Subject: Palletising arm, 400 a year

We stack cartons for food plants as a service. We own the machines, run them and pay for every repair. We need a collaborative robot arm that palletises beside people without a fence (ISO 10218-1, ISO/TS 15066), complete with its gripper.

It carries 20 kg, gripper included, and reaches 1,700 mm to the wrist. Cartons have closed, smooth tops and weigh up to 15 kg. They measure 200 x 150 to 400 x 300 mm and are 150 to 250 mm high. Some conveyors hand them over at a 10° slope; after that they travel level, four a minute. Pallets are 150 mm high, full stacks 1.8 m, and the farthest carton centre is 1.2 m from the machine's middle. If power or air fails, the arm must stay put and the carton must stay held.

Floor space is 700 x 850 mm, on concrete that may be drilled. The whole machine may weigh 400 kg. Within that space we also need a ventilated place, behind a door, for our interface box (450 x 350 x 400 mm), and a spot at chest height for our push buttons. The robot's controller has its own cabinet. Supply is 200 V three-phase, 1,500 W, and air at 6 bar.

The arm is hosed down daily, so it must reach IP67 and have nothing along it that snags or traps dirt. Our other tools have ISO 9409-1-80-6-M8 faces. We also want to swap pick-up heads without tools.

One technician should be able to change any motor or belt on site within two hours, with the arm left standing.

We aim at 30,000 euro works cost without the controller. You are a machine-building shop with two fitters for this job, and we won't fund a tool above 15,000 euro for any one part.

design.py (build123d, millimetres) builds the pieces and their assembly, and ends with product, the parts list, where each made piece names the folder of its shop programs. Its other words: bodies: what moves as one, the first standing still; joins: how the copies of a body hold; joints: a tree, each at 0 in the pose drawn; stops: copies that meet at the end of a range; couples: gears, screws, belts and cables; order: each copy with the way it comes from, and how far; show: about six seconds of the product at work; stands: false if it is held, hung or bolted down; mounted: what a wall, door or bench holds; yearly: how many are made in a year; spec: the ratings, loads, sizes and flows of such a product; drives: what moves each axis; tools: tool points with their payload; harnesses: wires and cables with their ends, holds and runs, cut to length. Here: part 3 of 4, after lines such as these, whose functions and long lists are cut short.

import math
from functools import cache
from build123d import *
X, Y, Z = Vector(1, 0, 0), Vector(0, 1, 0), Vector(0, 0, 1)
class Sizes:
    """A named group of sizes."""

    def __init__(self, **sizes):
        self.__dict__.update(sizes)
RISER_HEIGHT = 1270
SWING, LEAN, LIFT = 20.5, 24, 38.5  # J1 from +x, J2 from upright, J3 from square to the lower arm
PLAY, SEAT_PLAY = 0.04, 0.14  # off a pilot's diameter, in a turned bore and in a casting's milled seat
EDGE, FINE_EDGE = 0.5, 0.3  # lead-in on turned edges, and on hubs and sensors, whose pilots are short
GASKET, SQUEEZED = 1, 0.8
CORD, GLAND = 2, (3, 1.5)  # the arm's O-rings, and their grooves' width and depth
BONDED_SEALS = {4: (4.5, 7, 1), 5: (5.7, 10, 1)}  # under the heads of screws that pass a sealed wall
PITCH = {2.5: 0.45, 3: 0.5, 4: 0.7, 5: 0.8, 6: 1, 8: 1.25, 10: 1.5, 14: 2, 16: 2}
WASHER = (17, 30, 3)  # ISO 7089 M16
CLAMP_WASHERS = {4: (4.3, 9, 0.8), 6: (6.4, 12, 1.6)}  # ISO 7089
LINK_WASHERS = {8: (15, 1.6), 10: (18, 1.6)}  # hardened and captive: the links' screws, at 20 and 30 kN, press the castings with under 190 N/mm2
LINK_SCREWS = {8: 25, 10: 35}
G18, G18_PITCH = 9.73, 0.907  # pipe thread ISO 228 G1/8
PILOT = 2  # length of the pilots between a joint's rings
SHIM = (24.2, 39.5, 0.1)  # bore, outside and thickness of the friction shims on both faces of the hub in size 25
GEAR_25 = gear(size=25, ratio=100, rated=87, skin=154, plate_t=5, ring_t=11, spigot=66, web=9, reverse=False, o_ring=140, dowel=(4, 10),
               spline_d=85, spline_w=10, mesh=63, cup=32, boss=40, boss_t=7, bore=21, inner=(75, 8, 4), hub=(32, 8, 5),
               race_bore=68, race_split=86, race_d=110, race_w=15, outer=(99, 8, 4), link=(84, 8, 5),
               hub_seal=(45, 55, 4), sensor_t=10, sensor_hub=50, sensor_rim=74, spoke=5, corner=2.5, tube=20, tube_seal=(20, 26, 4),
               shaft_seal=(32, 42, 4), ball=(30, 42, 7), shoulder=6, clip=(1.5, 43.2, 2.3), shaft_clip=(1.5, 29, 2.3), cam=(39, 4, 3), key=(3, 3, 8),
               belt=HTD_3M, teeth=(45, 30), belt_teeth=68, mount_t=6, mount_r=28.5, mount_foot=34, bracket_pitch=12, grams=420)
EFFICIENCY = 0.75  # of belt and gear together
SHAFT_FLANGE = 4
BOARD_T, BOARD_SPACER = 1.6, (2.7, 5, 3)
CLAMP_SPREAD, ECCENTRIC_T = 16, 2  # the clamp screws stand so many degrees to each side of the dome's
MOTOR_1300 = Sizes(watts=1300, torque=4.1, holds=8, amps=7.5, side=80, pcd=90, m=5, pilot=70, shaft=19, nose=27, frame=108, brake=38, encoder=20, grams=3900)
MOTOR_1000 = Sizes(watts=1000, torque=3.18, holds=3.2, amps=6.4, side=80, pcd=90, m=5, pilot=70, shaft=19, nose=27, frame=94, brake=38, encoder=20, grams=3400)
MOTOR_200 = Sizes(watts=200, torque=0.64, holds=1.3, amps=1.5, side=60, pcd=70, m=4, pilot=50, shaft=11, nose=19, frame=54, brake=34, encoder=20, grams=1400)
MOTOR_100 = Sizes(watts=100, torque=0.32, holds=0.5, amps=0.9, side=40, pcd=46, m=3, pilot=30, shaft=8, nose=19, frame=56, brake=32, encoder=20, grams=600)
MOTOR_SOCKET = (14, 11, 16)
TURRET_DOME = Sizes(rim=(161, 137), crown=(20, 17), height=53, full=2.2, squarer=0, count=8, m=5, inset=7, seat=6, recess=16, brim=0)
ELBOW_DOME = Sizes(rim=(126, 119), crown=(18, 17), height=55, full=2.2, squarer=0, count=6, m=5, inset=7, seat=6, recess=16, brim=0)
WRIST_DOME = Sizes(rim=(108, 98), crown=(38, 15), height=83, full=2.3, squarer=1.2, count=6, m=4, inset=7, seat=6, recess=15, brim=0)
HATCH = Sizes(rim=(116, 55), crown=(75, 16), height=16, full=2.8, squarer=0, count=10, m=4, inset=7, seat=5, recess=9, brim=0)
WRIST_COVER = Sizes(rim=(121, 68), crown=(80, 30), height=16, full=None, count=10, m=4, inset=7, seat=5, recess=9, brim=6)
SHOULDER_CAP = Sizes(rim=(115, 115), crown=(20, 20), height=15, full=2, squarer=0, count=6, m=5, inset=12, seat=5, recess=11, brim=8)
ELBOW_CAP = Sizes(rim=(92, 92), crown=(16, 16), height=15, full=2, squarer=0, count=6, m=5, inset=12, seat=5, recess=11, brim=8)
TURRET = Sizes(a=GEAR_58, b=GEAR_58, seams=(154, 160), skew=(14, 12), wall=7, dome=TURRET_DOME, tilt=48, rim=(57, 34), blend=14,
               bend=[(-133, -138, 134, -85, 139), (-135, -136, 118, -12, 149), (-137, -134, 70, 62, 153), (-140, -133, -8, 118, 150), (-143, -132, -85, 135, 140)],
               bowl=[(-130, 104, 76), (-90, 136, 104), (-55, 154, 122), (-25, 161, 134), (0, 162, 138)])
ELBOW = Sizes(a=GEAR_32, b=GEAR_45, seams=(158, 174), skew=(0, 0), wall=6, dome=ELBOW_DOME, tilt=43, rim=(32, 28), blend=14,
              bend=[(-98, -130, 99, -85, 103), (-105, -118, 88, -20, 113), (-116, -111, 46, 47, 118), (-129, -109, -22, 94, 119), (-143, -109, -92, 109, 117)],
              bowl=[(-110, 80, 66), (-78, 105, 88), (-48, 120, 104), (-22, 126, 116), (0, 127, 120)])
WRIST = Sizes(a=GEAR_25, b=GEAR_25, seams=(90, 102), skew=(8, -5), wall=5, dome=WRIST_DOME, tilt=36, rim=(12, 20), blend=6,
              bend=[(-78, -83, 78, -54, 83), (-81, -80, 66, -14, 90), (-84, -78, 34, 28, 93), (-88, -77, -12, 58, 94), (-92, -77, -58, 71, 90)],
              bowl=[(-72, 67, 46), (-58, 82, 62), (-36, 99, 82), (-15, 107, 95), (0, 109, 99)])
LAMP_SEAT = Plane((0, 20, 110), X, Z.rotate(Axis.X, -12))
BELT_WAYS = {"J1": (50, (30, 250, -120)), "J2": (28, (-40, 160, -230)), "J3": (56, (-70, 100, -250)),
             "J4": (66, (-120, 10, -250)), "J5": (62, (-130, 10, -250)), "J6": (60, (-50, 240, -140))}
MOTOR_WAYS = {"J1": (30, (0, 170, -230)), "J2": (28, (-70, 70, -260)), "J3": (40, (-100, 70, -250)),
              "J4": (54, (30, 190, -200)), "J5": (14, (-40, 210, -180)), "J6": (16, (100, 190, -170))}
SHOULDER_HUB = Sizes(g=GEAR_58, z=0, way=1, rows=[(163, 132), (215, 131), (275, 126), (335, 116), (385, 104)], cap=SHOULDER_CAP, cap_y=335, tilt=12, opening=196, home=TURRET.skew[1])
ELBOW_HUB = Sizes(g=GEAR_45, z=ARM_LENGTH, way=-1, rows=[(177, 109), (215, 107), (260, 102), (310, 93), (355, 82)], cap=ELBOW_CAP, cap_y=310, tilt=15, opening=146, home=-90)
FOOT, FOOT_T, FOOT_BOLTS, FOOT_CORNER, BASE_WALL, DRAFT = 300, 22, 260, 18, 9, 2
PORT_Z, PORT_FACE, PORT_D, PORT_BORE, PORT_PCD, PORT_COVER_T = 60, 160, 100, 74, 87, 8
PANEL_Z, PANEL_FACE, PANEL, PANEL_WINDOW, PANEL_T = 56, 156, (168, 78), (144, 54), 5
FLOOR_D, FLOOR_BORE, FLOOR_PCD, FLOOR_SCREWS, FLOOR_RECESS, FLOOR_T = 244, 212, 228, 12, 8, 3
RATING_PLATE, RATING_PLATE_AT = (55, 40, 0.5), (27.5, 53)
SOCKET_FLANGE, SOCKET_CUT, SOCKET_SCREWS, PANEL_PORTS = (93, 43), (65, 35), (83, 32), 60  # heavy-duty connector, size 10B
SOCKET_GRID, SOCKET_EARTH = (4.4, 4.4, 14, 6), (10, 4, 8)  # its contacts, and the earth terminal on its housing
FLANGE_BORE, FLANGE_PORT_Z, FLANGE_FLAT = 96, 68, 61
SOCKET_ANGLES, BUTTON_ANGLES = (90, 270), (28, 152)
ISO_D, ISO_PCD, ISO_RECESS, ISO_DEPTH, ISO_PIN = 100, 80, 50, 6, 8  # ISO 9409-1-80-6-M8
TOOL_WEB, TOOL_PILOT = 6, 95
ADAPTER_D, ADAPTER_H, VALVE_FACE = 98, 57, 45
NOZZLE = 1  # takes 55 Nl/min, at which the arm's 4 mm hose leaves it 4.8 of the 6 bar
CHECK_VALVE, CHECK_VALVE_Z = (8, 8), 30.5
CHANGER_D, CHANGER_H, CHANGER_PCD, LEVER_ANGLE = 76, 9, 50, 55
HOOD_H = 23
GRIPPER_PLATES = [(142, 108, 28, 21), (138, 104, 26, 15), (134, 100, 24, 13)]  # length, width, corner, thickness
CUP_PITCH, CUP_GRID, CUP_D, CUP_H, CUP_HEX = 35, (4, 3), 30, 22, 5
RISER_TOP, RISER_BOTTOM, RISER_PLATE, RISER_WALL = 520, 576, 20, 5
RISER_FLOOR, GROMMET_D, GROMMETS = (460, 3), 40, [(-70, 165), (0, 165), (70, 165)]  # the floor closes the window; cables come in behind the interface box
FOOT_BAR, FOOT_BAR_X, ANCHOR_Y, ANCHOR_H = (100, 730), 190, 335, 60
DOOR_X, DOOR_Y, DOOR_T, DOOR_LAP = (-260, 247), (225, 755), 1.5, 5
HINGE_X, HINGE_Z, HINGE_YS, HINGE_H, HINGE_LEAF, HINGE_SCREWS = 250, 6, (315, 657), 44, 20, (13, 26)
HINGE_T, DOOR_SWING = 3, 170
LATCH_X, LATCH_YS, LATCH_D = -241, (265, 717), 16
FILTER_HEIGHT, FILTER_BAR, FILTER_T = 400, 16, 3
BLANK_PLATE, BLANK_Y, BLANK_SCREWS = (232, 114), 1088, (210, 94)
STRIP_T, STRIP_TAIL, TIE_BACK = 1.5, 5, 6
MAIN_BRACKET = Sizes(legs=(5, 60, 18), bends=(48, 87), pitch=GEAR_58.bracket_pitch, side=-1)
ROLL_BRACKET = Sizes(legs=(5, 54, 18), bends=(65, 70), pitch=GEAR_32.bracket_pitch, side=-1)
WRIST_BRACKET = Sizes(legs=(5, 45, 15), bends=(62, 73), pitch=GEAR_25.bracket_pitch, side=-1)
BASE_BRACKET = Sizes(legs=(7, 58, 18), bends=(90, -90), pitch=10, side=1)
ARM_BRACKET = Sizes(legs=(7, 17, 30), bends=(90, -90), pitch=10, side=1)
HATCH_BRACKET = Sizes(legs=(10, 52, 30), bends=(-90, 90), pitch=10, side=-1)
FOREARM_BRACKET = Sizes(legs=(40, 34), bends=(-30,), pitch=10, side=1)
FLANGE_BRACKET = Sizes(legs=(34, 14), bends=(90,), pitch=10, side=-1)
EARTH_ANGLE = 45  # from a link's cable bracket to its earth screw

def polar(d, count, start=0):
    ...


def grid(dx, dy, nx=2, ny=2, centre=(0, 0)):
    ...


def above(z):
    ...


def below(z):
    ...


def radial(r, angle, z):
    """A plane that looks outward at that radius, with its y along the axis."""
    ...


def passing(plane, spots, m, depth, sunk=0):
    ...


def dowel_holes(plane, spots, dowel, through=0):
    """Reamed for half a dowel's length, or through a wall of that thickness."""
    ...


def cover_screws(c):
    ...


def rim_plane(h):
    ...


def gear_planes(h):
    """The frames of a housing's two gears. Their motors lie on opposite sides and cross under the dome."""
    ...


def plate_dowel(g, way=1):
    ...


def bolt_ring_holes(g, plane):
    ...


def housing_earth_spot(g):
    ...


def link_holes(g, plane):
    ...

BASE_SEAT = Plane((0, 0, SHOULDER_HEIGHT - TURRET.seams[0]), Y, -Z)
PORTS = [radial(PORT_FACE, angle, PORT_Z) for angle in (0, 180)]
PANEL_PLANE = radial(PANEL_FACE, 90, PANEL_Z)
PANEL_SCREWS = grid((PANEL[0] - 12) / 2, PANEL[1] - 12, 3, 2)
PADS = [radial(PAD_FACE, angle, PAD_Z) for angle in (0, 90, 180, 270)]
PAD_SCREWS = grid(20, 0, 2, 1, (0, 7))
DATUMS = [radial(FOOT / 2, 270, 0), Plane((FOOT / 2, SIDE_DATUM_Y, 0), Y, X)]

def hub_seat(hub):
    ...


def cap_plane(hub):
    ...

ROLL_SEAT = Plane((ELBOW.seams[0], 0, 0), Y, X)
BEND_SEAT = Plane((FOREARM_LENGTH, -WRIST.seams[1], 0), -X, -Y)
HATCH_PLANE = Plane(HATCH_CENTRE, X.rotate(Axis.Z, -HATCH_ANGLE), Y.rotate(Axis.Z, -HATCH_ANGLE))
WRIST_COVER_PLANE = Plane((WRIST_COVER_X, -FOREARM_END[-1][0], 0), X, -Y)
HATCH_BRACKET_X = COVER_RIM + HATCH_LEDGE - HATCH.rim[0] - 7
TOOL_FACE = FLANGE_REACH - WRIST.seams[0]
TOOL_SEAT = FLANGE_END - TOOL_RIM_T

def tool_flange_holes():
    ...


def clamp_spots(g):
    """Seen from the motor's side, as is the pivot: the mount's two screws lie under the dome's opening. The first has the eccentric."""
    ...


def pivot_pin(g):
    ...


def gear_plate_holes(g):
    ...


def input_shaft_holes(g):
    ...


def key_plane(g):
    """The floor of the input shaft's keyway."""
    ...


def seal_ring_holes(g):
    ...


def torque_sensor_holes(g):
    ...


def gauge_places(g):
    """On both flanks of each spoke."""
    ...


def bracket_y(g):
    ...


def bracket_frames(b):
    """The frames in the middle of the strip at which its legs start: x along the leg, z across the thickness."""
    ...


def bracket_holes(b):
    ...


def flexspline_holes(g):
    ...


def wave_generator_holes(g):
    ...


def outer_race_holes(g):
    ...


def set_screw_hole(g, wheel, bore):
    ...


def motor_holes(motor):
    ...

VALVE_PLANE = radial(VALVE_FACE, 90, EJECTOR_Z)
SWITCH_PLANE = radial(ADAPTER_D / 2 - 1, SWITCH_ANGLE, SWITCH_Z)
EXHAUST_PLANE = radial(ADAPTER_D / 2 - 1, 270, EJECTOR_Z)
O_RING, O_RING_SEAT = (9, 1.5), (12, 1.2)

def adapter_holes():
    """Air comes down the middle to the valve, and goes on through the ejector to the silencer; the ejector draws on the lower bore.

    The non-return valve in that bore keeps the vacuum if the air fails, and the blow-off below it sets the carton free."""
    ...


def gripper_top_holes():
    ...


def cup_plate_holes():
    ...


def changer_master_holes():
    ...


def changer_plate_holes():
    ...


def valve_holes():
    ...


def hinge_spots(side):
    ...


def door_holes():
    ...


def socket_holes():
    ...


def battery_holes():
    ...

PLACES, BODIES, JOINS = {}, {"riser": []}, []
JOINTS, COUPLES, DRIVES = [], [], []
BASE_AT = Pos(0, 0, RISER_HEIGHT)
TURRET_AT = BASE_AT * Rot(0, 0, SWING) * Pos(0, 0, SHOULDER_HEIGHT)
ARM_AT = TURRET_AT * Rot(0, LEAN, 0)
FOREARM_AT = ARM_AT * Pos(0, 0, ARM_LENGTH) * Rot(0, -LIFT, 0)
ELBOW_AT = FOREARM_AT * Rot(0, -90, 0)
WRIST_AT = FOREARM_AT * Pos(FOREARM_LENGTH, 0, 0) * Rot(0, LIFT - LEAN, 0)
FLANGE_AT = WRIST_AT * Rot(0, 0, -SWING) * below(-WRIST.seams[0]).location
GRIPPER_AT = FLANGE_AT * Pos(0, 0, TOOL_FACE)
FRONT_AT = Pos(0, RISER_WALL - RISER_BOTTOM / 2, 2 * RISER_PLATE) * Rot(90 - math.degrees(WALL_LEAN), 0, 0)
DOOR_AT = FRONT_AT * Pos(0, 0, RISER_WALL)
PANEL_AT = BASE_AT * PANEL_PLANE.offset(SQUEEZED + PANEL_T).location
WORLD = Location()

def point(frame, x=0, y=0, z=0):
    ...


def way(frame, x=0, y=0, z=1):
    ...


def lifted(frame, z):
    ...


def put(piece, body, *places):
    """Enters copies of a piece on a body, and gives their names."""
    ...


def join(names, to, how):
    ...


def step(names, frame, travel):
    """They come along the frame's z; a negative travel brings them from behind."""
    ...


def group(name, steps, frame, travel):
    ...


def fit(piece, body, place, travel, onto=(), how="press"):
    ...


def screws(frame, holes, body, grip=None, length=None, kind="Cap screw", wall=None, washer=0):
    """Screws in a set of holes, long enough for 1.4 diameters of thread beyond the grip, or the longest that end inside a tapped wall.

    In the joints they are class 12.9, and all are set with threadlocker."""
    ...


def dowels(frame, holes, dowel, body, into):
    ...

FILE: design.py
def axis(name, side, motor, housing, link, turns, span, speed, peak):
    """housing: its sizes, body and frame; link: its body and seat; turns: the body that the axis moves, and its direction; peak: the amplifier's torque limit."""
    (h, near, frame), (far, seat), (moves, direction) = housing, link, turns
    j = Sizes(name=name, g=(h.a, h.b)[side], motor=motor, near=near, far=far, at=frame * gear_planes(h)[side].location, seat=seat,
              shaft=f"{name} input", rotor=f"{name} rotor")
    j.outside = point(j.at.inverse() * frame * rim_plane(h).location, z=120)
    j.motor_at = j.at * Pos(j.g.centres, 0, j.g.motor_z)
    geared = motor.torque * j.g.teeth[0] / j.g.teeth[1] * j.g.ratio * EFFICIENCY
    j.drive = {"joint": name, "rated": min(j.g.rated, round(geared)), "peak": peak, "speed": speed, "brake": True}
    j.ratio = j.g.ratio if moves == near else -j.g.ratio
    JOINTS.extend([{"name": name, "type": "hinge", "on": far if moves == near else near, "moves": moves, "at": point(j.at), "axis": direction, "range": span},
                   {"name": j.shaft, "type": "hinge", "on": near, "moves": j.shaft, "at": point(j.at), "axis": direction},
                   {"name": j.rotor, "type": "hinge", "on": near, "moves": j.rotor, "at": point(j.motor_at), "axis": direction}])
    return j


IN_TURRET, IN_ELBOW, IN_WRIST = (TURRET, "turret", TURRET_AT), (ELBOW, "elbow", ELBOW_AT), (WRIST, "wrist", WRIST_AT)
# Each axis has its whole range. Where links, tool or riser would meet inside these, the controller's zones stop the arm first
AXES = J1, J2, J3, J4, J5, J6 = (
    axis("J1", 0, MOTOR_1300, IN_TURRET, ("riser", BASE_AT * BASE_SEAT.location), ("turret", Z), [-270 - SWING, 90 - SWING], 80, 1400),
    axis("J2", 1, MOTOR_1300, IN_TURRET, ("lower arm", ARM_AT * hub_seat(SHOULDER_HUB).location), ("lower arm", way(ARM_AT, 0, 1, 0)), [-180 - LEAN, 180 - LEAN], 80, 1700),
    axis("J3", 1, MOTOR_1000, IN_ELBOW, ("lower arm", ARM_AT * hub_seat(ELBOW_HUB).location), ("elbow", way(ARM_AT, 0, -1, 0)), [-67 - LIFT, 247 - LIFT], 120, 750),
    axis("J4", 0, MOTOR_200, IN_ELBOW, ("forearm", FOREARM_AT * ROLL_SEAT.location), ("forearm", way(FOREARM_AT, 1, 0, 0)), [-180, 180], 130, 130),
    axis("J5", 1, MOTOR_200, IN_WRIST, ("forearm", FOREARM_AT * BEND_SEAT.location), ("wrist", way(ARM_AT, 0, -1, 0)), [LIFT - LEAN - 90, LIFT - LEAN + 270], 180, 130),
    axis("J6", 0, MOTOR_100, IN_WRIST, ("flange", FLANGE_AT), ("flange", -Z), [-180 - SWING, 180 - SWING], 180, 70))


def set_screw(j, wheel, frame, bore, body):
    seat = frame * radial(bore / 2 + 5, 180, 0).location
    return fit("Set screw M3x5", body, seat, j.g.pulley_r[wheel] - bore / 2 + 2)


def input_steps(j):
    """The gear plate with the hollow input shaft, its bearings, the wave generator and the pulley."""
    g, at, n = j.g, j.at, j.g.size
    j.plate, shaft, j.cam = put(f"Gear plate {n}", j.near, at), put(f"Input shaft {n}", j.shaft, at), put(f"Wave generator {n}", j.shaft, at)
    j.pulley = put(f"Gear pulley {n}", j.shaft, lifted(at, g.belt_z))
    balls = [lifted(at, g.clip_z + k * g.ball[2]) for k in (1, 0)]
    return [{"put": j.plate},
            fit(f"Face seal {n}", j.near, at, 10, j.plate, "glue"),
            dowels(at, gear_plate_holes(g)[1], pivot_pin(g), j.near, j.plate),
            fit(f"Shaft seal {n}", j.near, at * below(0).location, -20, j.plate),
            *group(f"{j.name} shaft", [{"put": shaft}, fit(f"Tube seal {n}", j.shaft, at * below(g.cam_top + SHAFT_FLANGE).location, -20, shaft),
                                       step(j.cam, at, g.pulley_end - g.spline_w - 5), screws(at, input_shaft_holes(g)[0], j.shaft)], at, 10 - g.pulley_end),
            *[step(join(put(f"Ball bearing inner ring {n}", j.shaft, place), shaft, "press") + put(f"Ball bearing outer ring {n}", j.near, place), at, g.pulley_end) for place in balls],
            fit(f"Bore snap ring {n}", j.near, lifted(at, g.clip_z - g.clip[0]), -30, j.plate, "snap"),
            fit(f"Shaft snap ring {n}", j.shaft, lifted(at, g.clip_z - g.shaft_clip[0]), -30, shaft, "snap"),
            fit("Key {}x{}x{}".format(*g.key), j.shaft, at * key_plane(g).location, 10),
            step(j.pulley, at, -30),
            set_screw(j, 0, lifted(at, g.belt_z), g.ball[0] - 2 - PLAY, j.shaft),
            fit(f"O-ring {g.o_ring}x{CORD}", j.near, lifted(at, GLAND[1] / 2 - g.plate_t), g.pulley_end)]


def sensor_steps(j):
    """The spoked torque sensor with two gauges on each spoke and its board: soldered and calibrated on the bench, and fitted as one."""
    g, under = j.g, lifted(j.seat, j.g.sensor_top + BOARD_SPACER[2])
    j.sensor, j.board = put(f"Torque sensor {g.size}", j.far, j.seat), put(f"{'End' if j is J6 else 'Sensor'} board {g.size}", j.far, under)
    gauges = join(put(f"Strain gauge {g.size}", j.far, *[under * place for place in gauge_places(g)]), j.sensor, "glue")
    join(gauges, j.board, "solder")
    spacers = join(put("Board spacer", j.far, *[under * Pos(x, y, -BOARD_SPACER[2]) for x, y in polar(g.board_pcd, 4)]), j.board, "solder")
    return [{"put": j.sensor}, dowels(j.seat, torque_sensor_holes(g)[3], g.dowel, j.far, j.sensor), step(gauges, j.seat, g.sensor_t + 5),
            *group(f"{j.name} board", [{"put": j.board}, step(spacers, j.seat, -10)], j.seat, 20),
            screws(under, passing(above(BOARD_T), polar(g.board_pcd, 4), 2.5, BOARD_T), j.far, length=8)]


def hub_steps(j):
    g = j.g
    hub = put(f"Coupling hub {g.size}", j.far, j.seat)
    j.tube = join(put(f"Cable tube {g.size}", j.far, j.seat), hub, "glue")
    return [{"put": hub}, step(j.tube, j.seat, -30)]


def shim_step(j, z):
    return [fit(f"Friction shim {j.g.size}", j.far, lifted(j.seat, z), 30)] if j.g.shim else []


def gear_steps(j):
    """Strain wave gear, crossed roller bearing, seal, hub and sensor, stacked from the circular spline outward.

    The gear is packed with grease, and the faces of the stack are closed with liquid gasket. At a hub with shims it goes on the pilots, as the faces stay dry."""
    g, at, n = j.g, j.at, j.g.size
    j.cup, lid = put(f"Flexspline {n}", j.far, j.seat), put(f"Seal ring {n}", j.near, at)
    grip, wall = (g.lid_top, g.plate_t) if g.reverse else (g.lid_top + g.plate_t, g.ring_t)
    hub_holes, rim_screws = torque_sensor_holes(g)[:2]
    return [fit(f"Circular spline {n}", j.near, at, g.spline_w + 20),
            step(put(f"Roller bearing inner ring {n}", j.near, at) + put(f"Roller bearing outer ring {n}", j.far, j.seat), at, 30),
            step(j.cup, at, g.race_top + 10),
            step(lid, at, 30),
            fit(f"Hub seal {n}", j.near, lifted(at, g.lid_top - g.hub_seal[2]), 20, lid),
            screws(at, seal_ring_holes(g)[0], j.near, grip, wall=wall),
            *shim_step(j, g.cup),
            *group(f"{j.name} hub", hub_steps(j), at, g.lid_top - g.motor_z),
            *shim_step(j, g.tube_seat - PILOT - g.shim),
            fit(f"Support ring {n}", j.far, j.seat, 30),
            *group(f"{j.name} sensor", sensor_steps(j), at, 20),
            screws(j.seat, rim_screws, j.far, g.sensor_top - g.race_top),
            screws(j.seat, hub_holes, j.far, g.sensor_top - g.cup, wall=g.boss_t)]


def plate_dowel_step(j):
    return dowels(j.at, dowel_holes(above(-j.g.plate_t), plate_dowel(j.g), j.g.dowel), j.g.dowel, j.near, [f"{j.near.capitalize()}-1"])


def joint_steps(j):
    return [plate_dowel_step(j), *group(f"{j.name} gear plate", input_steps(j), j.at, 10 - j.g.pulley_end), *gear_steps(j)]


def led_in(names, frame, moves):
    return {"put": names, "path": [way(frame, *move) for move in moves]}


def one_by_one(names, frame, stations):
    """Each on a way of its own; stations gives the points that it passes, from its place in that frame."""
    steps = []
    for name in names:
        piece, _, count = name.rpartition("-")
        start = (frame.inverse() * PLACES[piece][int(count) - 1]).position
        points = [start, *map(Vector, stations(*start))]
        steps.append(led_in([name], frame, [b - a for a, b in zip(points, points[1:])]))
    return steps


def through_dome(names, j, lift, move):
    return led_in(names, j.at, [(0, 0, -lift), move])


def guard_step(j):
    guard = join(put(f"Tube guard {j.g.size}", j.far, j.seat), j.tube, "press")
    return through_dome(guard, j, 25, j.outside - Z * j.g.motor_z)


def belt_step(j):
    g = j.g
    j.belt = put(f"Belt {g.size}", j.near, lifted(j.at, g.belt_z - g.belt.width / 2))
    return through_dome(j.belt, j, *BELT_WAYS[j.name])


def motor_steps(j):
    """Motor, mount and pulley are put together on the bench. The unit goes onto its pivot, the eccentric tensions the belt, and two screws clamp it."""
    g, watts, back = j.g, f"{j.motor.watts} W", j.at * below(j.g.motor_z).location
    fixed = [put(f"Motor {part} {watts}", j.near, j.motor_at)[0] for part in ("stator", "frame", "brake", "encoder")]
    wheel = j.at * Pos(g.centres, 0, g.belt_z)
    rotor, pulley = put(f"Motor rotor {watts}", j.rotor, j.motor_at), put(f"Motor pulley {g.size} for {watts}", j.rotor, wheel)
    j.frame, j.encoder = fixed[1], fixed[3]
    DRIVES.append({**j.drive, "by": [fixed[0], *rotor]})
    COUPLES.extend([{"follows": j.shaft, "drive": j.name, "ratio": j.ratio, "between": j.cam + j.cup, "unit": True},
                    {"follows": j.rotor, "drive": j.shaft, "between": pulley + j.pulley, "belt": j.belt[0]}])
    unit = [{"put": put(f"Motor mount {g.size} for {watts}", j.near, j.at)}, step(fixed + rotor, j.at, -40), screws(j.motor_at, motor_holes(j.motor), j.near, wall=g.mount_t),
            step(pulley, wheel, 30), set_screw(j, 1, wheel, j.motor.shaft - 0.02, j.rotor)]
    m, spots, high = g.belt.clamp, clamp_spots(g), g.boss_end - g.motor_z
    eccentric = put(f"Eccentric M{m}", j.near, back * Pos(*spots[0], EDGE - ECCENTRIC_T) * Rot(0, 0, math.degrees(math.acos(1 / 3))))
    return [{"group": f"{j.name} motor", "steps": unit}, through_dome([f"@{j.name} motor"], j, *MOTOR_WAYS[j.name]),
            through_dome(eccentric, j, 2 * ECCENTRIC_T, j.outside - below(g.motor_z).from_local_coords(spots[0])),
            fit(f"Washer M{m}", j.near, back * Pos(*spots[1]), 30),
            *[screws(back, passing(Plane.XY, [spot], m, high), j.near, washer=under) for spot, under in zip(spots, (EDGE, CLAMP_WASHERS[m][2]))]]


def bracket_steps(piece, b, body, place, moves=None):
    name, waist = put(piece, body, place), place * bracket_frames(b)[-1] * Pos(b.legs[-1] - TIE_BACK, 0, 0) * Rot(90 - 90 * b.side, 0, 0) * Pos(0, 0, STRIP_T / 2)
    BRACKETS[name[0]], padded = waist, f"padded {name[0].lower()}"
    return [{"group": padded, "steps": [{"put": name}, fit("Tie pad", body, waist, 5, name, "glue")]},
            led_in([f"@{padded}"], place, moves or [(0, 0, 150)]), {**screws(place, bracket_holes(b), body, length=8), "travel": 150}]


def mount_bracket_steps(j, kind, b):
    """The bracket to which the harness is tied where it leaves the cable tube."""
    foot = Plane((0, bracket_y(j.g), j.g.motor_z), -Y, -Z)
    steps = bracket_steps(f"{kind} cable bracket", b, j.near, j.at * foot.location, [(0, 0, 3), foot.to_local_coords(j.outside)])
    j.bracket = list(BRACKETS)[-1]
    return steps


def earth_screw(name, body, place):
    """A casting's own screw for the earth wire's ring terminal, on a spot that is left bare."""
    EARTHS[name] = put("Cap screw M4x8", body, lifted(place, 0.8))[0], place
    return step([EARTHS[name][0]], place, 10)


def drive_steps(a, b, brackets):
    """Guards, belts, motors and brackets go in through the dome's opening, and a straight driver reaches every screw there."""
    earth = b.at * Pos(*housing_earth_spot(b.g)) * below(-b.g.plate_t - b.g.ring_t).location
    return [guard_step(a), guard_step(b), belt_step(b), belt_step(a), *motor_steps(b), *motor_steps(a),
            *mount_bracket_steps(b, *brackets[1]), *mount_bracket_steps(a, *brackets[0]), earth_screw(b.near, b.near, earth)]


def link_steps(j, piece, bracket, inward, moves=None):
    """The screws from a link into its torque sensor, and the cable bracket beside them."""
    foot = j.seat * Pos(j.g.link[0] / 2 - 1, 0, j.g.web_top) * Rot(0, 0, 180 * inward)
    bolts = link_holes(j.g, Plane.XY)[0]
    kind = "Link screw" if bolts.m in LINK_SCREWS else "Cap screw"
    return [screws(j.seat, bolts, j.far, length=LINK_SCREWS.get(bolts.m), kind=kind), *bracket_steps(piece, bracket, j.far, foot, moves)]


def earth_step(j):
    return earth_screw(j.name, j.far, j.seat * Rot(0, 0, EARTH_ANGLE) * Pos(j.g.link[0] / 2, 0, j.g.web_top))


def sealed_screws(frame, holes, body, length):
    thick, seat = BONDED_SEALS[holes.m][2], frame * holes.plane.location
    return [step(put(f"Bonded seal M{holes.m}", body, *[seat * Pos(x, y) for x, y in holes.spots]), seat, 30),
            screws(seat, passing(above(thick), holes.spots, holes.m, 0), body, length=length)]


def cover_steps(piece, c, body, rim, fitted=()):
    seat = lifted(rim, SQUEEZED)
    cover = put(piece, body, seat)
    return [fit(f"{piece} gasket", body, rim, 80),
            *(group(piece.lower(), [{"put": cover}, *fitted], rim, 80) if fitted else [step(cover, rim, 80)]),
            screws(seat, passing(above(c.seat), cover_screws(c), c.m, c.seat + SQUEEZED), body)]


def riser_steps():
    feet = put("Riser foot", "riser", Pos(-FOOT_BAR_X, 0, 0), Pos(FOOT_BAR_X, 0, 0))
    bottom = join(put("Riser bottom plate", "riser", Pos(0, 0, RISER_PLATE)), feet, "weld")
    floor = join(put("Riser floor", "riser", Pos(0, 0, 2 * RISER_PLATE)), bottom, "weld")
    front, back = put("Riser front", "riser", FRONT_AT), put("Riser back", "riser", Rot(0, 0, 180) * FRONT_AT)
    sides = join(put("Riser side", "riser", Rot(0, 0, 90) * FRONT_AT, Rot(0, 0, 270) * FRONT_AT), front + back, "weld")
    top = put("Riser top plate", "riser", Pos(0, 0, RISER_HEIGHT - RISER_PLATE))
    join(front + back + sides, bottom + top, "weld")
    anchors = [Pos(x, y, RISER_PLATE) for x, y in grid(2 * FOOT_BAR_X, 2 * ANCHOR_Y)]
    blank = DOOR_AT * Pos(0, BLANK_Y)
    return [{"put": feet}, *[step(names, WORLD, 50) for names in (bottom, floor, sides)], step(back, WORLD * Rot(-90, 0, 0), 100), step(front, WORLD * Rot(90, 0, 0), 100),
            step(top, WORLD, 50),
            step(put("Anchor stud", "riser", *[lifted(place, ANCHOR_H - RISER_PLATE) for place in anchors]), WORLD, 80),
            step(put("Washer M16", "riser", *anchors), WORLD, 60),
            step(put("Nut M16", "riser", *[lifted(place, WASHER[2]) for place in anchors]), WORLD, 60),
            led_in(join(put("Cable grommet", "riser", *[Pos(x, y, 2 * RISER_PLATE) for x, y in GROMMETS]), floor, "snap"), WORLD, [(0, 0, 400), (0, -600, 0)]),
            fit("Blanking plate", "riser", blank, 20),
            screws(blank, passing(above(DOOR_T), grid(*BLANK_SCREWS), 4, DOOR_T), "riser", length=6, kind="Button screw")]


def door_steps():
    hinges, latches = [DOOR_AT * Pos(HINGE_X, y, HINGE_Z) for y in HINGE_YS], [DOOR_AT * Pos(LATCH_X, y, DOOR_T) for y in LATCH_YS]
    door, pressed = put("Door", "door", DOOR_AT), 0.7 * FILTER_T
    bodies, nuts = put("Latch body", "door", *latches), put("Latch nut", "door", *[lifted(place, -DOOR_T - 3) for place in latches])
    tongues = [put("Latch tongue", name, place)[0] for name, place in zip(LATCHES, latches)]
    JOINTS.append({"name": "door", "type": "hinge", "on": "riser", "moves": "door", "at": point(hinges[0]), "axis": way(DOOR_AT, 0, 1, 0), "range": [0, DOOR_SWING],
                   "after": dict.fromkeys(LATCHES, 90), "holds_by": "hand"})
    JOINTS.extend({"name": name, "type": "hinge", "on": "door", "moves": name, "at": point(place), "axis": way(place), "range": [0, 90], "holds_by": [tongue, body]}
                  for name, place, tongue, body in zip(LATCHES, latches, tongues, bodies))
    fitted = [{"put": door}, fit("Filter mat", "door", lifted(DOOR_AT, -FILTER_T), -20), fit("Filter frame", "door", lifted(DOOR_AT, -FILTER_T - pressed), -20),
              screws(DOOR_AT, door_holes()[0], "door", DOOR_T + pressed, kind="Button screw"),
              step(bodies, DOOR_AT, 20), step(nuts, DOOR_AT, -20), step(tongues, DOOR_AT, -20),
              step(put("Hinge door leaf", "door", *hinges) + put("Hinge wall leaf", "riser", *hinges), DOOR_AT, 20),
              screws(DOOR_AT, passing(above(DOOR_T + HINGE_T), hinge_spots(-1), 4, DOOR_T), "door", length=8, kind="Button screw"),
              step(put("Nut M4", "door", *[DOOR_AT * Pos(x, y) * Rot(180, 0, 30) for x, y in hinge_spots(-1)]), DOOR_AT, -15)]
    return [{"group": "door", "steps": fitted},
            {**led_in(["@door"], DOOR_AT, [(10, 0, 0.3), (0, 0, 40)]), "turn": {"at": point(DOOR_AT, DOOR_X[0]), "axis": way(DOOR_AT, 0, -1, 0), "angle": 1}},
            screws(DOOR_AT, passing(above(HINGE_T), hinge_spots(1), 4, HINGE_T), "riser", length=8, kind="Button screw")]


def plate_steps(piece, gasket, face, holes, fitted=(), kind="Cap screw"):
    """A plate on the base, with its gasket and what it carries."""
    seat = lifted(face, SQUEEZED)
    plate = put(piece, "riser", seat)
    return [fit(gasket, "riser", face, 20), *(group(piece.lower(), [{"put": plate}, *fitted], face, 40) if fitted else [step(plate, face, 40)]),
            screws(seat, holes, "riser", holes.depth + SQUEEZED, kind=kind)]


def panel_steps():
    fitted = [step(put("Socket housing", "riser", PANEL_AT) + put("Socket insert", "riser", PANEL_AT), PANEL_AT, 20), *sealed_screws(PANEL_AT, socket_holes(), "riser", 10),
              fit("Ethernet socket", "riser", PANEL_AT * Pos(-PANEL_PORTS, 0), 20), fit("Air inlet", "riser", PANEL_AT * Pos(PANEL_PORTS, 0), 20)]
    return plate_steps("Connector plate", "Connector gasket", BASE_AT * PANEL_PLANE.location, passing(above(PANEL_T), PANEL_SCREWS, 4, PANEL_T), fitted)


BATTERY_AT = BASE_AT * PORTS[0].location * below(SQUEEZED).location
LAMP_AT = WRIST_AT * LAMP_SEAT.location
TOOL_SOCKET_AT, DATA_SOCKET_AT, *BUTTONS_AT = [FLANGE_AT * radial(FLANGE_FLAT, angle, FLANGE_PORT_Z).location for angle in SOCKET_ANGLES + BUTTON_ANGLES]
AIR_ELBOW_AT = FLANGE_AT * below(TOOL_FACE - ISO_DEPTH - TOOL_WEB).location
VALVE_AT, SWITCH_AT = GRIPPER_AT * VALVE_PLANE.location, GRIPPER_AT * SWITCH_PLANE.location
LATCHES = ("lower latch", "upper latch")
SMALL_O_RING = "O-ring {}x{}".format(*O_RING)
BRACKETS, EARTHS = {}, {}

def closing_steps():
    battery = [fit("Battery pack", "riser", BATTERY_AT, 20), screws(BATTERY_AT, battery_holes(), "riser", length=6)]
    port_screws = passing(above(4), polar(PORT_PCD, 4, 45), 4, 4)
    return [*plate_steps("Port cover", "Port gasket", BASE_AT * PORTS[0].location, port_screws, battery),
            *plate_steps("Port cover", "Port gasket", BASE_AT * PORTS[1].location, port_screws),
            *[screws(BASE_AT, passing(pad, PAD_SCREWS, 4, 0), "riser", length=6) for pad in PADS],
            fit("Rating plate", "riser", BASE_AT * DATUMS[0].location * Rot(-DRAFT, 0, 0) * Pos(*RATING_PLATE_AT), 20, ["Base-1"], "glue"),
            *plate_steps("Floor plate", "Floor gasket", BASE_AT * below(FLOOR_RECESS).location, passing(above(FLOOR_T), polar(FLOOR_PCD, FLOOR_SCREWS), 4, FLOOR_T), kind="Button screw"),
            *cover_steps("Turret dome", TURRET_DOME, "turret", TURRET_AT * rim_plane(TURRET).location),
            *cover_steps("Shoulder cap", SHOULDER_CAP, "lower arm", ARM_AT * cap_plane(SHOULDER_HUB).location),
            *cover_steps("Elbow cap", ELBOW_CAP, "lower arm", ARM_AT * cap_plane(ELBOW_HUB).location),
            *cover_steps("Elbow dome", ELBOW_DOME, "elbow", ELBOW_AT * rim_plane(ELBOW).location),
            *cover_steps("Forearm hatch", HATCH, "forearm", FOREARM_AT * HATCH_PLANE.location),
            *cover_steps("Wrist cover", WRIST_COVER, "forearm", FOREARM_AT * WRIST_COVER_PLANE.location),
            *cover_steps("Wrist dome", WRIST_DOME, "wrist", WRIST_AT * rim_plane(WRIST).location, [fit("Lamp", "wrist", LAMP_AT, 20)]),
            *group("tool flange", [{"put": put("Tool flange", "flange", FLANGE_AT)}, fit("Air elbow", "flange", AIR_ELBOW_AT, 20),
                                   fit(f"O-ring {TOOL_PILOT}x{CORD}", "flange", lifted(FLANGE_AT, TOOL_SEAT - GLAND[1] / 2), -20)], FLANGE_AT, 40),
            screws(FLANGE_AT, tool_flange_holes()[0], "flange")]


def arm_steps():
    main = ("Main", MAIN_BRACKET)
    turret = [{"put": put("Turret", "turret", TURRET_AT)}, *joint_steps(J1), *joint_steps(J2), *drive_steps(J1, J2, [main, main])]
    forearm = [{"put": put("Forearm", "forearm", FOREARM_AT)}, *group("J4 gear", [*input_steps(J4), *gear_steps(J4)], J4.at, -90),
               screws(J4.seat, outer_race_holes(J4.g)[1], "forearm", J4.g.sensor_top - J4.g.spline_w)]
    elbow = [{"put": put("Elbow", "elbow", ELBOW_AT)}, plate_dowel_step(J4), *group("forearm", forearm, J4.at, 70),
             screws(J4.at, bolt_ring_holes(J4.g, Plane.XY), "elbow", wall=J4.g.plate_t),
             *joint_steps(J3), *drive_steps(J4, J3, [("Roll", ROLL_BRACKET), main])]
    wrist = [{"put": put("Wrist", "wrist", WRIST_AT)}, *joint_steps(J5), *joint_steps(J6), *drive_steps(J6, J5, [("Wrist", WRIST_BRACKET)] * 2)]
    return [{"put": put("Base", "riser", BASE_AT)},
            *group("turret", turret, J1.at, -130), *link_steps(J1, "Base cable bracket", BASE_BRACKET, True), earth_step(J1), *panel_steps(),
            step(put("Lower arm", "lower arm", ARM_AT), J2.at, 130), *link_steps(J2, "Arm cable bracket", ARM_BRACKET, False, [(0, 0, 12), (-80, 0, 0), (0, 0, 100)]), earth_step(J2),
            *group("elbow", elbow, J3.at, -110), *link_steps(J3, "Arm cable bracket", ARM_BRACKET, False, [(0, 0, 10), (-80, 0, 0), (0, 0, 100)]),
            *group("wrist", wrist, J5.at, -70), *link_steps(J5, "Forearm cable bracket", FOREARM_BRACKET, False), earth_step(J5),
            *bracket_steps("Hatch cable bracket", HATCH_BRACKET, "forearm", FOREARM_AT * HATCH_PLANE.location * Pos(HATCH_BRACKET_X, 0)),
            fit("Flange housing", "flange", FLANGE_AT, 70), *link_steps(J6, "Flange cable bracket", FLANGE_BRACKET, True),
            fit("Tool socket", "flange", TOOL_SOCKET_AT, 25), fit("Ethernet socket", "flange", DATA_SOCKET_AT, 25),
            *[fit("Teach button", "flange", place, 25) for place in BUTTONS_AT],
            *closing_steps()]


def gripper_steps():
    body, at = "flange", GRIPPER_AT
    master, squeezed = lifted(at, ADAPTER_H), O_RING_SEAT[1] / 2
    plate, hood = lifted(master, CHANGER_H), lifted(master, 2 * CHANGER_H)
    top = lifted(hood, HOOD_H)
    frame = lifted(top, GRIPPER_PLATES[0][3] + SQUEEZED)
    sole = lifted(frame, GRIPPER_PLATES[1][3] + SQUEEZED)
    cups = [sole * Pos(x, y, GRIPPER_PLATES[2][3]) for x, y in grid(CUP_PITCH, CUP_PITCH, *CUP_GRID)]
    adapter, fittings = put("Gripper adapter", body, at), put("Cup fitting", body, *cups)
    bellows = [join(put("Suction cup", body, lifted(place, CUP_HEX)), [fitting], "press")[0] for place, fitting in zip(cups, fittings)]
    return [dowels(FLANGE_AT, tool_flange_holes()[2], (ISO_PIN, 2 * ISO_PIN), body, ["Tool flange-1"]),
            fit(SMALL_O_RING, body, lifted(at, squeezed - ISO_DEPTH), 20),
            step(adapter, at, 20), screws(at, adapter_holes()[0], body, length=30),
            fit("Non-return valve", body, lifted(at, CHECK_VALVE_Z), 40, adapter),
            fit("Ejector", body, VALVE_AT * Rot(180, 0, 0), -95),
            fit("Valve", body, VALVE_AT, 20), screws(VALVE_AT, valve_holes(), body),
            fit("Silencer", body, at * EXHAUST_PLANE.location, 20), fit("Vacuum switch", body, SWITCH_AT, 20),
            fit(SMALL_O_RING, body, lifted(master, squeezed), 20),
            step(put("Changer master", body, master) + put("Changer lever", body, master * Rot(0, 0, LEVER_ANGLE)), at, 20), screws(master, changer_master_holes(), body),
            *group("suction head", [{"put": put("Changer plate", body, plate)}, fit(SMALL_O_RING, body, lifted(hood, squeezed), 20), fit("Gripper hood", body, hood, 20),
                                    fit(SMALL_O_RING, body, lifted(top, -squeezed), 20), fit("Gripper top plate", body, top, 20),
                                    *sealed_screws(top, gripper_top_holes()[0], body, 40),
                                    fit("Gripper gasket", body, lifted(frame, -SQUEEZED), 20), fit("Gripper frame", body, frame, 20),
                                    fit("Gripper gasket", body, lifted(sole, -SQUEEZED), 20), fit("Cup plate", body, sole, 20),
                                    screws(sole, cup_plate_holes()[0], body, GRIPPER_PLATES[1][3] + GRIPPER_PLATES[2][3] + 2 * SQUEEZED),
                                    step(fittings, at, 20), step(bellows, at, 20)], at, 30),
            fit("Tool plug", body, TOOL_SOCKET_AT, 20), fit("Socket cap", body, DATA_SOCKET_AT, 20)]


BASE_BOLTS = passing(above(FOOT_T - 1 + WASHER[2]), grid(FOOT_BOLTS, FOOT_BOLTS), 16, FOOT_T)
ORDER = [*riser_steps(), *door_steps(), *group("arm", arm_steps(), WORLD, 50),
         *one_by_one(put("Washer M16", "riser", *[BASE_AT * Pos(x, y, FOOT_T - 1) for x, y in BASE_BOLTS.spots]) + screws(BASE_AT, BASE_BOLTS, "riser", length=45)["put"],
                     BASE_AT, lambda x, y, z: [(x, y, z + 50), (3 * x, 3 * y, z + 50)]),
         *gripper_steps()]


# ---------------------------------------------------------------- what each piece is

def made(names, material, finish):
    return {name: {"folder": name.lower().replace(" ", "_"), "material": material, "finish": finish} for name in names}


def bought(names, what, material, finish, grams=None, **more):
    return {name: {"bought": what, "material": material, "finish": finish, **({"grams": round(grams, 1)} if grams else {}), **more} for name in names}


def female(holes):
    return [{"male": False, "d": holes.d, "pitch": holes.pitch, "from": point(holes.plane.location, x, y), "to": point(holes.plane.location, x, y, -holes.depth)} for x, y in holes.spots]


def thread(d, pitch, start, end, male=True):
    return [{"male": male, "d": d, "pitch": pitch, "from": [0, 0, start], "to": [0, 0, end]}]


CAST, BAR, HARD_BAR, ALLOY, BEARING = "aluminium A356", "aluminium 6061-T6", "aluminium 7075-T6", "alloy steel 42CrMo4", "bearing steel 100Cr6"
NBR, BRASS = "rubber NBR", "brass C360"
WHITE, BLACK, BLUE, CLEAR = "#f2f1ec paint", "#17181c paint", "#1560c8 anodised aluminium", "#d5d9e0 anodised aluminium"


def gear_pieces(g):
    n, belt = g.size, f"HTD {g.belt.pitch}M"
    reducer = f"strain wave gear component set CSG-{n}-{g.ratio}, {g.rated} N m, cup type, boss bored to {g.bore}"
    roller = f"crossed roller bearing {g.race_bore}x{g.race_d}x{g.race_w} with mounting holes, sealed"
    ball = "deep groove ball bearing 618{:02d}-2Z, {}x{}x{}".format(g.ball[0] // 5, *g.ball)
    return {**made([f"Gear plate {n}"], BAR, CLEAR if g is GEAR_25 else BLUE),
            **made([f"Seal ring {n}", f"Support ring {n}"], HARD_BAR, "aluminium"),
            **made([f"Input shaft {n}", f"Coupling hub {n}", f"Torque sensor {n}"], ALLOY, "steel"),
            **made([f"Cable tube {n}"], "stainless steel 304", "chrome"),
            **made([f"Tube guard {n}"], "TPU", "white plastic"),
            **made([f"Face seal {n}"], NBR, "black rubber"),
            **made([f"Sensor board {n}"], "FR4", "green plastic"),
            **bought([f"Circular spline {n}"], reducer, "ductile iron", "steel", 0.45 * g.grams),
            **bought([f"Flexspline {n}"], reducer, ALLOY, "steel", 0.18 * g.grams, threads=female(flexspline_holes(g))),
            **bought([f"Wave generator {n}"], reducer, BEARING, "steel", 0.37 * g.grams, threads=female(wave_generator_holes(g))),
            **bought([f"Roller bearing inner ring {n}"], roller, BEARING, "steel"),
            **bought([f"Roller bearing outer ring {n}"], roller, BEARING, "steel", threads=female(outer_race_holes(g)[0])),
            **bought([f"Ball bearing inner ring {n}", f"Ball bearing outer ring {n}"], ball, BEARING, "steel"),
            **bought([f"Bore snap ring {n}"], f"snap ring (circlip) for bores SB{g.ball[1]}", "spring steel", "blackened steel", flexible=True),
            **bought([f"Shaft snap ring {n}"], f"snap ring (circlip) for shafts SW{g.ball[0]}", "spring steel", "blackened steel", flexible=True),
            **bought([f"Tube seal {n}"], "radial shaft seal {}x{}x{} FKM".format(*g.tube_seal), "rubber FKM", "black rubber"),
            **bought([f"Shaft seal {n}"], "radial shaft seal {}x{}x{} FKM".format(*g.shaft_seal), "rubber FKM", "black rubber"),
            **bought([f"Hub seal {n}"], "radial shaft seal {}x{}x{} NBR".format(*g.hub_seal), NBR, "black rubber"),
            **bought([f"Strain gauge {n}"], f"foil strain gauge 350 ohm, 1.5 mm grid, on a {0.6 * g.sensor_t + BOARD_SPACER[2]:.0f} mm carrier with two leads", "PET", "#b8742a plastic"),
            **bought([f"Belt {n}"], f"toothed belt {belt}, {g.belt_teeth * g.belt.pitch} long, {g.belt.width} wide", "rubber CR", "black rubber", flexible=True),
            **bought([f"Gear pulley {n}"], f"flanged timing pulley {belt}, {g.teeth[0]} teeth, bore {g.ball[0] - 2} with keyway", HARD_BAR, "aluminium",
                     threads=female(set_screw_hole(g, 0, g.ball[0] - 2))),
            **bought(["Key {}x{}x{}".format(*g.key)], "parallel key {}x{}x{}".format(*g.key), "steel C45", "steel")}


def motor_pieces(g, motor):
    watts = f"{motor.watts} W"
    what = f"AC servo motor 200 V {watts}, {motor.torque} N m, with 24 V holding brake of {motor.holds} N m and absolute encoder"
    return {**made([f"Motor mount {g.size} for {watts}"], BAR, "aluminium"),
            **bought([f"Motor frame {watts}"], what, BAR, "black paint", 0.17 * motor.grams),
            **bought([f"Motor stator {watts}"], what, "copper", "copper", 0.34 * motor.grams),
            **bought([f"Motor rotor {watts}"], what, "steel C45", "steel", 0.2 * motor.grams),
            **bought([f"Motor brake {watts}"], what, "steel C45", "blackened steel", 0.26 * motor.grams),
            **bought([f"Motor encoder {watts}"], what, "PBT-GF30", "#a81e1e plastic", 0.03 * motor.grams),
            **bought([f"Motor pulley {g.size} for {watts}"], f"timing pulley HTD {g.belt.pitch}M, {g.teeth[1]} teeth, bore {motor.shaft} with keyway", HARD_BAR, "aluminium",
                     threads=female(set_screw_hole(g, 1, motor.shaft)))}


COVERS = ["Turret dome", "Elbow dome", "Wrist dome", "Shoulder cap", "Elbow cap", "Forearm hatch", "Wrist cover"]
STANDARDS = {"Cap screw": "ISO4762", "Button screw": "ISO7380", "Set screw": "ISO4026", "Nut": "ISO4032", "Washer": "ISO7089", "Dowel": "ISO2338", "O-ring": "ORING"}
CHANGER, CUP, CONNECTOR = "manual quick tool changer, 25 kg", "bellows suction cup 30 mm NBR with G1/8 fitting and sealing ring", "heavy-duty connector, bulkhead housing 10B with modular crimp insert, 36 power and 48 signal contacts and an earth terminal"
LATCH = "quarter-turn latch, slotted, with stops and detents at 0 and 90 degrees"
PIECES = {
    **made(["Base", "Turret", "Lower arm", "Elbow", "Forearm", "Wrist", "Flange housing", *COVERS], CAST, WHITE),
    **made([f"{name} gasket" for name in (*COVERS, "Port", "Floor", "Connector", "Gripper")], NBR, "black rubber"),
    **made([name for name in PLACES if name.endswith("cable bracket")], "steel DC01", "zinc steel"),
    **made(["Tie pad"], NBR, "black rubber"),
    **made([f"Eccentric M{m}" for m in CLAMP_WASHERS], "stainless steel 304", "stainless steel"),
    **made(["End board 25"], "FR4", "green plastic"),
    **made([name for name in PLACES if name.startswith("Riser")], "mild steel S235", BLACK),
    **made(["Door", "Blanking plate", "Filter frame"], "steel DC01", BLACK),
    **made(["Floor plate", "Connector plate", "Rating plate"], "stainless steel 304", "stainless steel"),
    **made(["Tool flange"], "stainless steel 303", "stainless steel"),
    **made(["Port cover", "Gripper adapter"], BAR, "#17181c anodised aluminium"),
    **made(["Gripper top plate", "Gripper frame", "Cup plate"], BAR, "aluminium"),
    **made(["Gripper hood"], CAST, BLACK),
    **{name: piece for j in AXES for name, piece in {**gear_pieces(j.g), **motor_pieces(j.g, j.motor)}.items()},
    **{name: {"bought": name.replace(kind, standard)} for name in PLACES for kind, standard in STANDARDS.items() if name.startswith(kind)},
    **{name: {"bought": name.replace("Button screw", "ISO7380"), "finish": "blackened steel"} for name in PLACES if name.startswith("Button screw")},
    "Anchor stud": {"bought": f"ROD M16x{ANCHOR_H}"},
    "Nut M16": {"bought": "ISO4032 M16", "finish": "blackened steel"},
    "Washer M16": {"bought": "ISO7089 M16", "finish": "blackened steel"},
    **{f"Bonded seal M{m}": {"bought": "bonded seal M{}, {} x {} x {}, nitrile".format(m, *sizes), "material": "steel DC01", "finish": "zinc steel"} for m, sizes in BONDED_SEALS.items()},
    **{f"Link screw M{m}x{long}": {"bought": f"socket cap screw M{m}x{long} 12.9 with captive hardened washer, ISO 10644", "material": ALLOY, "finish": "blackened steel",
                                   "threads": thread(m, PITCH[m], 0, LINK_WASHERS[m][1] - long)} for m, long in LINK_SCREWS.items()},
    **bought(["Board spacer"], "surface-mount spacer {} x {} x {}, tin plated".format(*BOARD_SPACER), BRASS, "nickel"),
    **bought(["Friction shim 25"], "diamond-coated friction shim {} x {} x {}, with eight holes".format(*SHIM), "spring steel", "nickel"),
    **bought(["Hinge wall leaf", "Hinge door leaf"], "screw-on cabinet hinge 40 x 44", "zinc", "black paint"),
    **bought(["Latch body"], LATCH, "zinc", "chrome", threads=thread(LATCH_D, 1, 0, -9)),
    **bought(["Latch tongue"], LATCH, "zinc", "chrome"),
    **bought(["Latch nut"], "thin panel nut M16x1", BRASS, "nickel", threads=thread(LATCH_D, 1, 0, 3, False)),
    **made(["Filter mat"], "foam", "dark grey foam"),
    **bought(["Cable grommet"], f"membrane cable grommet for a {GROMMET_D} mm hole in {RISER_FLOOR[1]} mm sheet", NBR, "black rubber", flexible=True),
    **bought(["Socket housing"], CONNECTOR, "aluminium A380", "grey paint"),
    **bought(["Socket insert"], CONNECTOR, "PC", "light grey plastic"),
    **bought(["Ethernet socket"], "M12 D-coded Ethernet panel socket", BRASS, "nickel", 22, threads=thread(16, 1, 0, -15) + thread(12, 1, 4, -5, False)),
    **bought(["Socket cap"], "M12 screw cap with seal, IP67", BRASS, "nickel", threads=thread(12, 1, 4, -4)),
    **bought(["Tool socket"], "M12 A-coded 5-pole panel socket", BRASS, "nickel", 22, threads=thread(16, 1, 0, -15) + thread(12, 1, 4, -5, False)),
    **bought(["Tool plug"], "M12 A-coded 5-pole angled plug", "PA6", "black plastic", 14, threads=thread(12, 1, 4, -4)),
    **bought(["Teach button"], "sealed push button 12 mm, 24 V, normally open", "stainless steel 303", "black plastic", 9, threads=thread(12, 0.75, 0, -12)),
    **bought(["Lamp"], "LED dome indicator, green, 24 V 0.5 W", "PC", "#19b24b plastic", 8, threads=thread(10, 1, 0, -12)),
    **bought(["Air inlet"], "push-in bulkhead union for 4 mm hose", BRASS, "nickel", threads=thread(12, 1, 0, -10)),
    **bought(["Air elbow"], "push-in elbow M5 for 4 mm hose", BRASS, "nickel", threads=thread(5, PITCH[5], 0, -4)),
    **bought(["Battery pack"], "encoder backup battery pack 3.6 V, primary cells, with fuse, diode and PH socket", "PVC", "blue plastic", 45),
    **bought(["Valve"], "twin 2/2 solenoid valve 24 V 1 W, suction normally open, blow-off normally closed and throttled, manifold mounted, with its port seals", "PBT-GF30", "light grey plastic", 45),
    **bought(["Ejector"], f"vacuum ejector cartridge with O-rings, {NOZZLE} mm nozzle", BRASS, "brass"),
    **bought(["Non-return valve"], f"press-in non-return valve cartridge for vacuum, {CHECK_VALVE[0]} mm", BRASS, "brass"),
    **bought(["Silencer"], "sintered silencer G1/8", "sintered bronze", "bronze", threads=thread(G18, G18_PITCH, 0, -6)),
    **bought(["Vacuum switch"], "vacuum switch M5, 24 V PNP, with leads", "PBT-GF30", "black plastic", 9, threads=thread(5, PITCH[5], 0, -5)),
    **bought(["Changer master"], CHANGER, HARD_BAR, "aluminium"),
    **bought(["Changer plate"], CHANGER, HARD_BAR, "aluminium", threads=female(changer_plate_holes())),
    **bought(["Changer lever"], CHANGER, HARD_BAR, "#3c8fe0 anodised aluminium"),
    **bought(["Cup fitting"], CUP, BRASS, "nickel", 12.5, threads=thread(G18, G18_PITCH, 0, -7.5)),
    **bought(["Suction cup"], CUP, NBR, "#d9d5c5 rubber", 3.6, flexible=True),
}


# ---------------------------------------------------------------- wiring
# The controller stands in a cabinet of its own, with the fuses, the buffered supply, the servo amplifiers, the brake relay and the stop circuit. Through the base's socket it gives:
#   200 V three-phase to each motor (7.5 A to J1 and J2, 6.4 A to J3, 1.5 A to J4 and J5, 0.9 A to J6);
#   protective earth on a conductor of its own, at least as thick as the thickest phase beside it, with a spliced branch to each motor and to a screw in each casting up to the wrist;
#   24 V, 3 A to the six brakes, which close when it is cut;
#   5 V, 0.6 A to the six encoders, each on cores of its own; the 3.6 V pack in the base keeps their count;
#   12 V, 0.5 A to the six torque sensor boards, which answer on two separate RS-485 buses that the last board terminates;
#   24 V, 0.5 A to the tool socket, for the gripper's valves and vacuum switch, and to the two teach buttons and the lamp.
# Two pairs carry Ethernet, and a 4 mm hose 6 bar of air, from the base to the flange. Every data pair has its own screen, which passes each plug on a pin.
# All else is single fine-stranded PTFE cores with no common jacket, so that the bundle can twist in the six cable tubes; it is tied untwisted at mid-range.
# The four harnesses are plugged together under the three domes, and their plugs pass the tubes one by one.

def tie(bracket, bundle):
    """A cable tie round a bracket's padded waist and a bundle of that diameter."""
    return {"tie": bracket, "at": point(BRACKETS[bracket], z=GASKET + 0.2 + bundle / 2), "along": way(BRACKETS[bracket], 1, 0, 0)}


def end(on, by, frame, z, **more):
    return {"on": on, "by": by, "at": point(frame, z=z), "out": way(frame, z=-1), "row": way(frame, 1, 0, 0), **more}


def motor_ends(*axes):
    ends, (deep, high, _) = {}, MOTOR_SOCKET
    for j in axes:
        motor, plug = j.motor, {"out": way(j.motor_at, -1, 0, 0), "row": way(j.motor_at), "keyed": f"sleeve marked {j.name}"}
        ends[f"{j.name} motor"] = {"on": j.frame, "by": "Mini-Fit 2x3" if motor.amps > 4 else "Micro-Fit 2x3",
                                   "at": point(j.motor_at, -deep / 2, (motor.side + high) / 2, 10 - motor.frame), **plug}
        ends[f"{j.name} encoder"] = {"on": j.encoder, "by": "DF11 2x4",
                                     "at": point(j.motor_at, -deep / 2, motor.side / 4 + 6 + high / 2, -motor.frame - motor.brake - motor.encoder / 2), **plug}
    return ends


def sensor_ends(*axes):
    return {f"{j.name} {side}": {"board": j.board[0], "ref": ref, "out": way(j.seat), "keyed": "the two sockets are wired alike"}
            for j in axes for side, ref in (("in", "J1"), ("out", "J2"))[:1 if j is J6 else 2]}


def earth_ends(name, body, out):
    """A casting's ring terminal, and the splice before it where its branch leaves the earth conductor."""
    screw, place = EARTHS[name]
    along = way(place, *out).normalized()
    return {f"{name} earth": {"on": screw, "by": "ring M4", "at": point(place), "out": way(place, *out[:2], 0).normalized(), "row": way(place)},
            f"{name} splice": {"body": body, "by": "splice", "at": point(place) + along * SPLICE_BACK, "along": along}}


def through(j):
    """The way along a gear's axis, from the housing into the link."""
    return [point(j.at, z=z) for z in (j.g.motor_z, 0, j.g.sensor_top)]


def screened(name, plus, minus):
    return [(f"{name}_P", plus, 0.02), (f"{name}_N", minus, 0.02), (f"{name}_SCREEN", "screen", 0)]


# The cores that each user takes, in the order of its pins: net, colour, amps
CORES = {"sensors": [("+12V", "red", 0.5), ("GND", "black", 0.5), *screened("BUS_A", "yellow", "white"), *screened("BUS_B", "violet", "grey")],
         "data": [core for both in zip(screened("TD", "yellow", "orange"), screened("RD", "white", "blue")) for core in both],
         "tool": [("IO_24V", "brown", 0.5), ("VALVE", "white", 0.05), ("IO_0V", "blue", 0.5), ("VACUUM", "black", 0.01), ("BLOW_OFF", "grey", 0.05)],
         "button 1": [("IO_24V", "red", 0.01), ("MOVE", "grey", 0.01)],
         "button 2": [("IO_24V", "orange", 0.01), ("TEACH", "violet", 0.01)],
         "lamp": [("LAMP", "green", 0.02), ("IO_0V", "yellow", 0.02)],
         "battery": [("BAT_3V6", "red", 0.001), ("BAT_0V", "black", 0.001)],
         **{f"{j.name} motor": [*[(f"{j.name}_{phase}", colour, j.motor.amps) for phase, colour in zip("UVW", ("red", "white", "blue"))],
                                ("BRAKE_24V", "orange", 0.5), ("BRAKE_0V", "black", 0.5)] for j in AXES},
         **{f"{j.name} encoder": [("ENC_5V", "red", 0.1), ("ENC_0V", "black", 0.1), ("BAT_3V6", "orange", 0.001), ("BAT_0V", "brown", 0.001),
                                  *screened(f"{j.name}_PS", "blue", "grey")] for j in AXES}}
SPLICE_BACK, PAIR_D = 35, 2
PINS = {}


def pin(plug, user, net):
    """Each core takes a plug's next free pin."""
    taken = PINS.setdefault(plug, {})
    return taken.setdefault((user, net), str(len(taken) + 1))


def terminal(end, user, net):
    """The battery's cores meet in two splices, and don't go to the base's socket."""
    end = f"{net} splice" if end == "socket" and net.startswith("BAT") else end
    return f"{end}.{1 if end.endswith(('splice', 'earth')) else pin(end, user, net)}"


def line(start, to, *users):
    """The single cores and the screened pairs between two ends."""
    wires, pairs = [], {}
    for user in users or [to]:
        for net, colour, amps in CORES[user]:
            name, _, role = net.rpartition("_")
            if role in ("P", "N", "SCREEN"):
                pairs.setdefault(name, []).append([net, pin(start, user, net), pin(to, user, net), colour, amps])
            else:
                size = 16 if amps > 7 else 18 if amps > 5 else 24 if amps > 0.5 else 26
                wires.append([net, terminal(start, user, net), terminal(to, user, net), f"AWG{size} {colour} PTFE flex 600 V", amps])
    return wires + [{"kind": "1x2x0.05 screened twisted pair ETFE robot cable", "d": PAIR_D, "from": start, "to": to, "cores": cores} for cores in pairs.values()]


def earth(size, start, *ends):
    return [["PE", terminal(start, "earth", "PE"), terminal(to, "earth", "PE"), f"AWG{size} green-yellow PTFE flex 600 V"] for to in ends]


def bus(*stations):
    return [item for start, to in zip(stations[::2], stations[1::2]) for item in line(start, to, "sensors")]


def data_and_air(start, to):
    return [*line(f"{start} data", f"{to} data", "data"), {"kind": "PU hose 4x2.5", "d": 4, "from": f"{start} air", "to": f"{to} air"}]


def feeds(start, *users):
    return [item for user in users for item in line(start, user)]


def laid(lines):
    return {"after": "Teach button-2", "wires": [item for item in lines if isinstance(item, list)], "cables": [item for item in lines if isinstance(item, dict)]}


MOTORS, ENCODERS, AT_FLANGE = [f"{j.name} motor" for j in AXES], [f"{j.name} encoder" for j in AXES], ["tool", "button 1", "button 2"]
BASE_LINES = [*feeds("socket", "battery", *MOTORS[:2]), *line("socket", "turret main", MOTORS[2]), *line("socket", "turret power", *MOTORS[3:]),
              *line("socket", "turret signals", *AT_FLANGE, "lamp"), *feeds("socket", *ENCODERS[:2]), *line("socket", "turret encoders", *ENCODERS[2:]),
              *bus("socket", "J1 in", "J1 out", "turret signals"), *data_and_air("base", "turret"),
              *earth(16, "J1 splice", "socket earth", "J1 earth", "turret splice"), *earth(16, "turret splice", "turret earth", "turret main", *MOTORS[:2])]
ARM_LINES = [*line("turret main", MOTORS[2]), *line("turret power", MOTORS[3]), *line("turret power", "elbow power", *MOTORS[4:]),
             *line("turret signals", "elbow signals", *AT_FLANGE, "lamp"), *feeds("turret encoders", *ENCODERS[2:4]), *line("turret encoders", "elbow encoders", *ENCODERS[4:]),
             *bus("turret signals", "J2 in", "J2 out", "J3 in", "J3 out", "elbow sensors"), *data_and_air("turret", "elbow"),
             *earth(16, "J2 splice", "turret main", "J2 earth", "elbow splice"), *earth(18, "elbow splice", "elbow earth", "elbow power", *MOTORS[2:4])]
FOREARM_LINES = [*feeds("elbow power", *MOTORS[4:]), *line("elbow signals", "wrist signals", *AT_FLANGE), *line("elbow signals", "lamp"), *feeds("elbow encoders", *ENCODERS[4:]),
                 *bus("elbow sensors", "J4 in", "J4 out", "J5 in", "J5 out", "wrist sensors"), *data_and_air("elbow", "wrist"),
                 *earth(18, "J5 splice", "elbow power", "J5 earth", "wrist splice"), *earth(18, "wrist splice", "wrist earth", *MOTORS[4:])]
FLANGE_LINES = [*bus("wrist sensors", "J6 in"), *feeds("wrist signals", *AT_FLANGE), *data_and_air("wrist", "tool")]

# The plug pairs lie side by side under each dome: their frame, with y toward the gear on the housing's z; and each pair's place along x
PARTINGS = {"turret": (TURRET_AT * Pos(0, 55, 58) * Rot(-45, 0, 0), {"air": -30, "encoders": -20, "main": -6, "power": 9, "signals": 21, "data": 30}),
            "elbow": (ELBOW_AT * Pos(0, 38, 50) * Rot(-45, 0, 0), {"air": -28, "encoders": -19, "power": -7, "signals": 5, "sensors": 14, "data": 23}),
            "wrist": (WRIST_AT * Pos(0, 54, 60) * Rot(-45, 0, 0), {"air": -12, "sensors": -3, "signals": 5, "data": 13})}


def parting(dome, side, other):
    """One harness's halves of the plug pairs, and its end at the hose's union."""
    frame, places = PARTINGS[dome]
    ends = {}
    for what, x in places.items():
        name, family = f"{dome} {what}", {"main": "Mini-Fit", "power": "Micro-Fit"}.get(what, "DF11")
        by = "fitting" if what == "air" else f"{family} 2x{math.ceil(len(PINS[name]) / 2)}"
        ends[name] = {"body": dome, "by": by, "at": point(frame, x), "out": way(frame, 0, side, 0), "row": way(frame), "mates": f"{other}.{name}", "keyed": f"sleeve marked {what}"}
    return ends


def fan(dome, *lengths):
    """The runs from the tie under a dome to the plugs."""
    return [[dome, length, f"{dome} {what}"] for what, length in zip(PARTINGS[dome][1], lengths)]


def taped(*stations):
    return {"via": list(stations), "cover": "tape"}


def earth_runs(hold, name, to_splice, to_screw):
    return [taped(hold, to_splice, f"{name} splice"), [f"{name} splice", to_screw, f"{name} earth"]]


def sensor_runs(hold, j, *lengths):
    return [taped(hold, length, f"{j.name} {side}") for side, length in zip(("in", "out"), lengths)]


def round_pins(place, *more):
    """Behind an M12 socket: its four contacts, and then a fifth, or the shell's two tags for the screens."""
    return {str(k): point(place, x, y, -15) for k, (x, y) in enumerate([*polar(5, 4, 45), *more], 1)}


SOCKET_PINS = {str(k): point(PANEL_AT, x, y, 2) for k, (x, y) in enumerate(grid(*SOCKET_GRID), 1)}
BASE_DATA_AT, SHELL_TAGS = PANEL_AT * Pos(-PANEL_PORTS, 0), polar(10, 2)
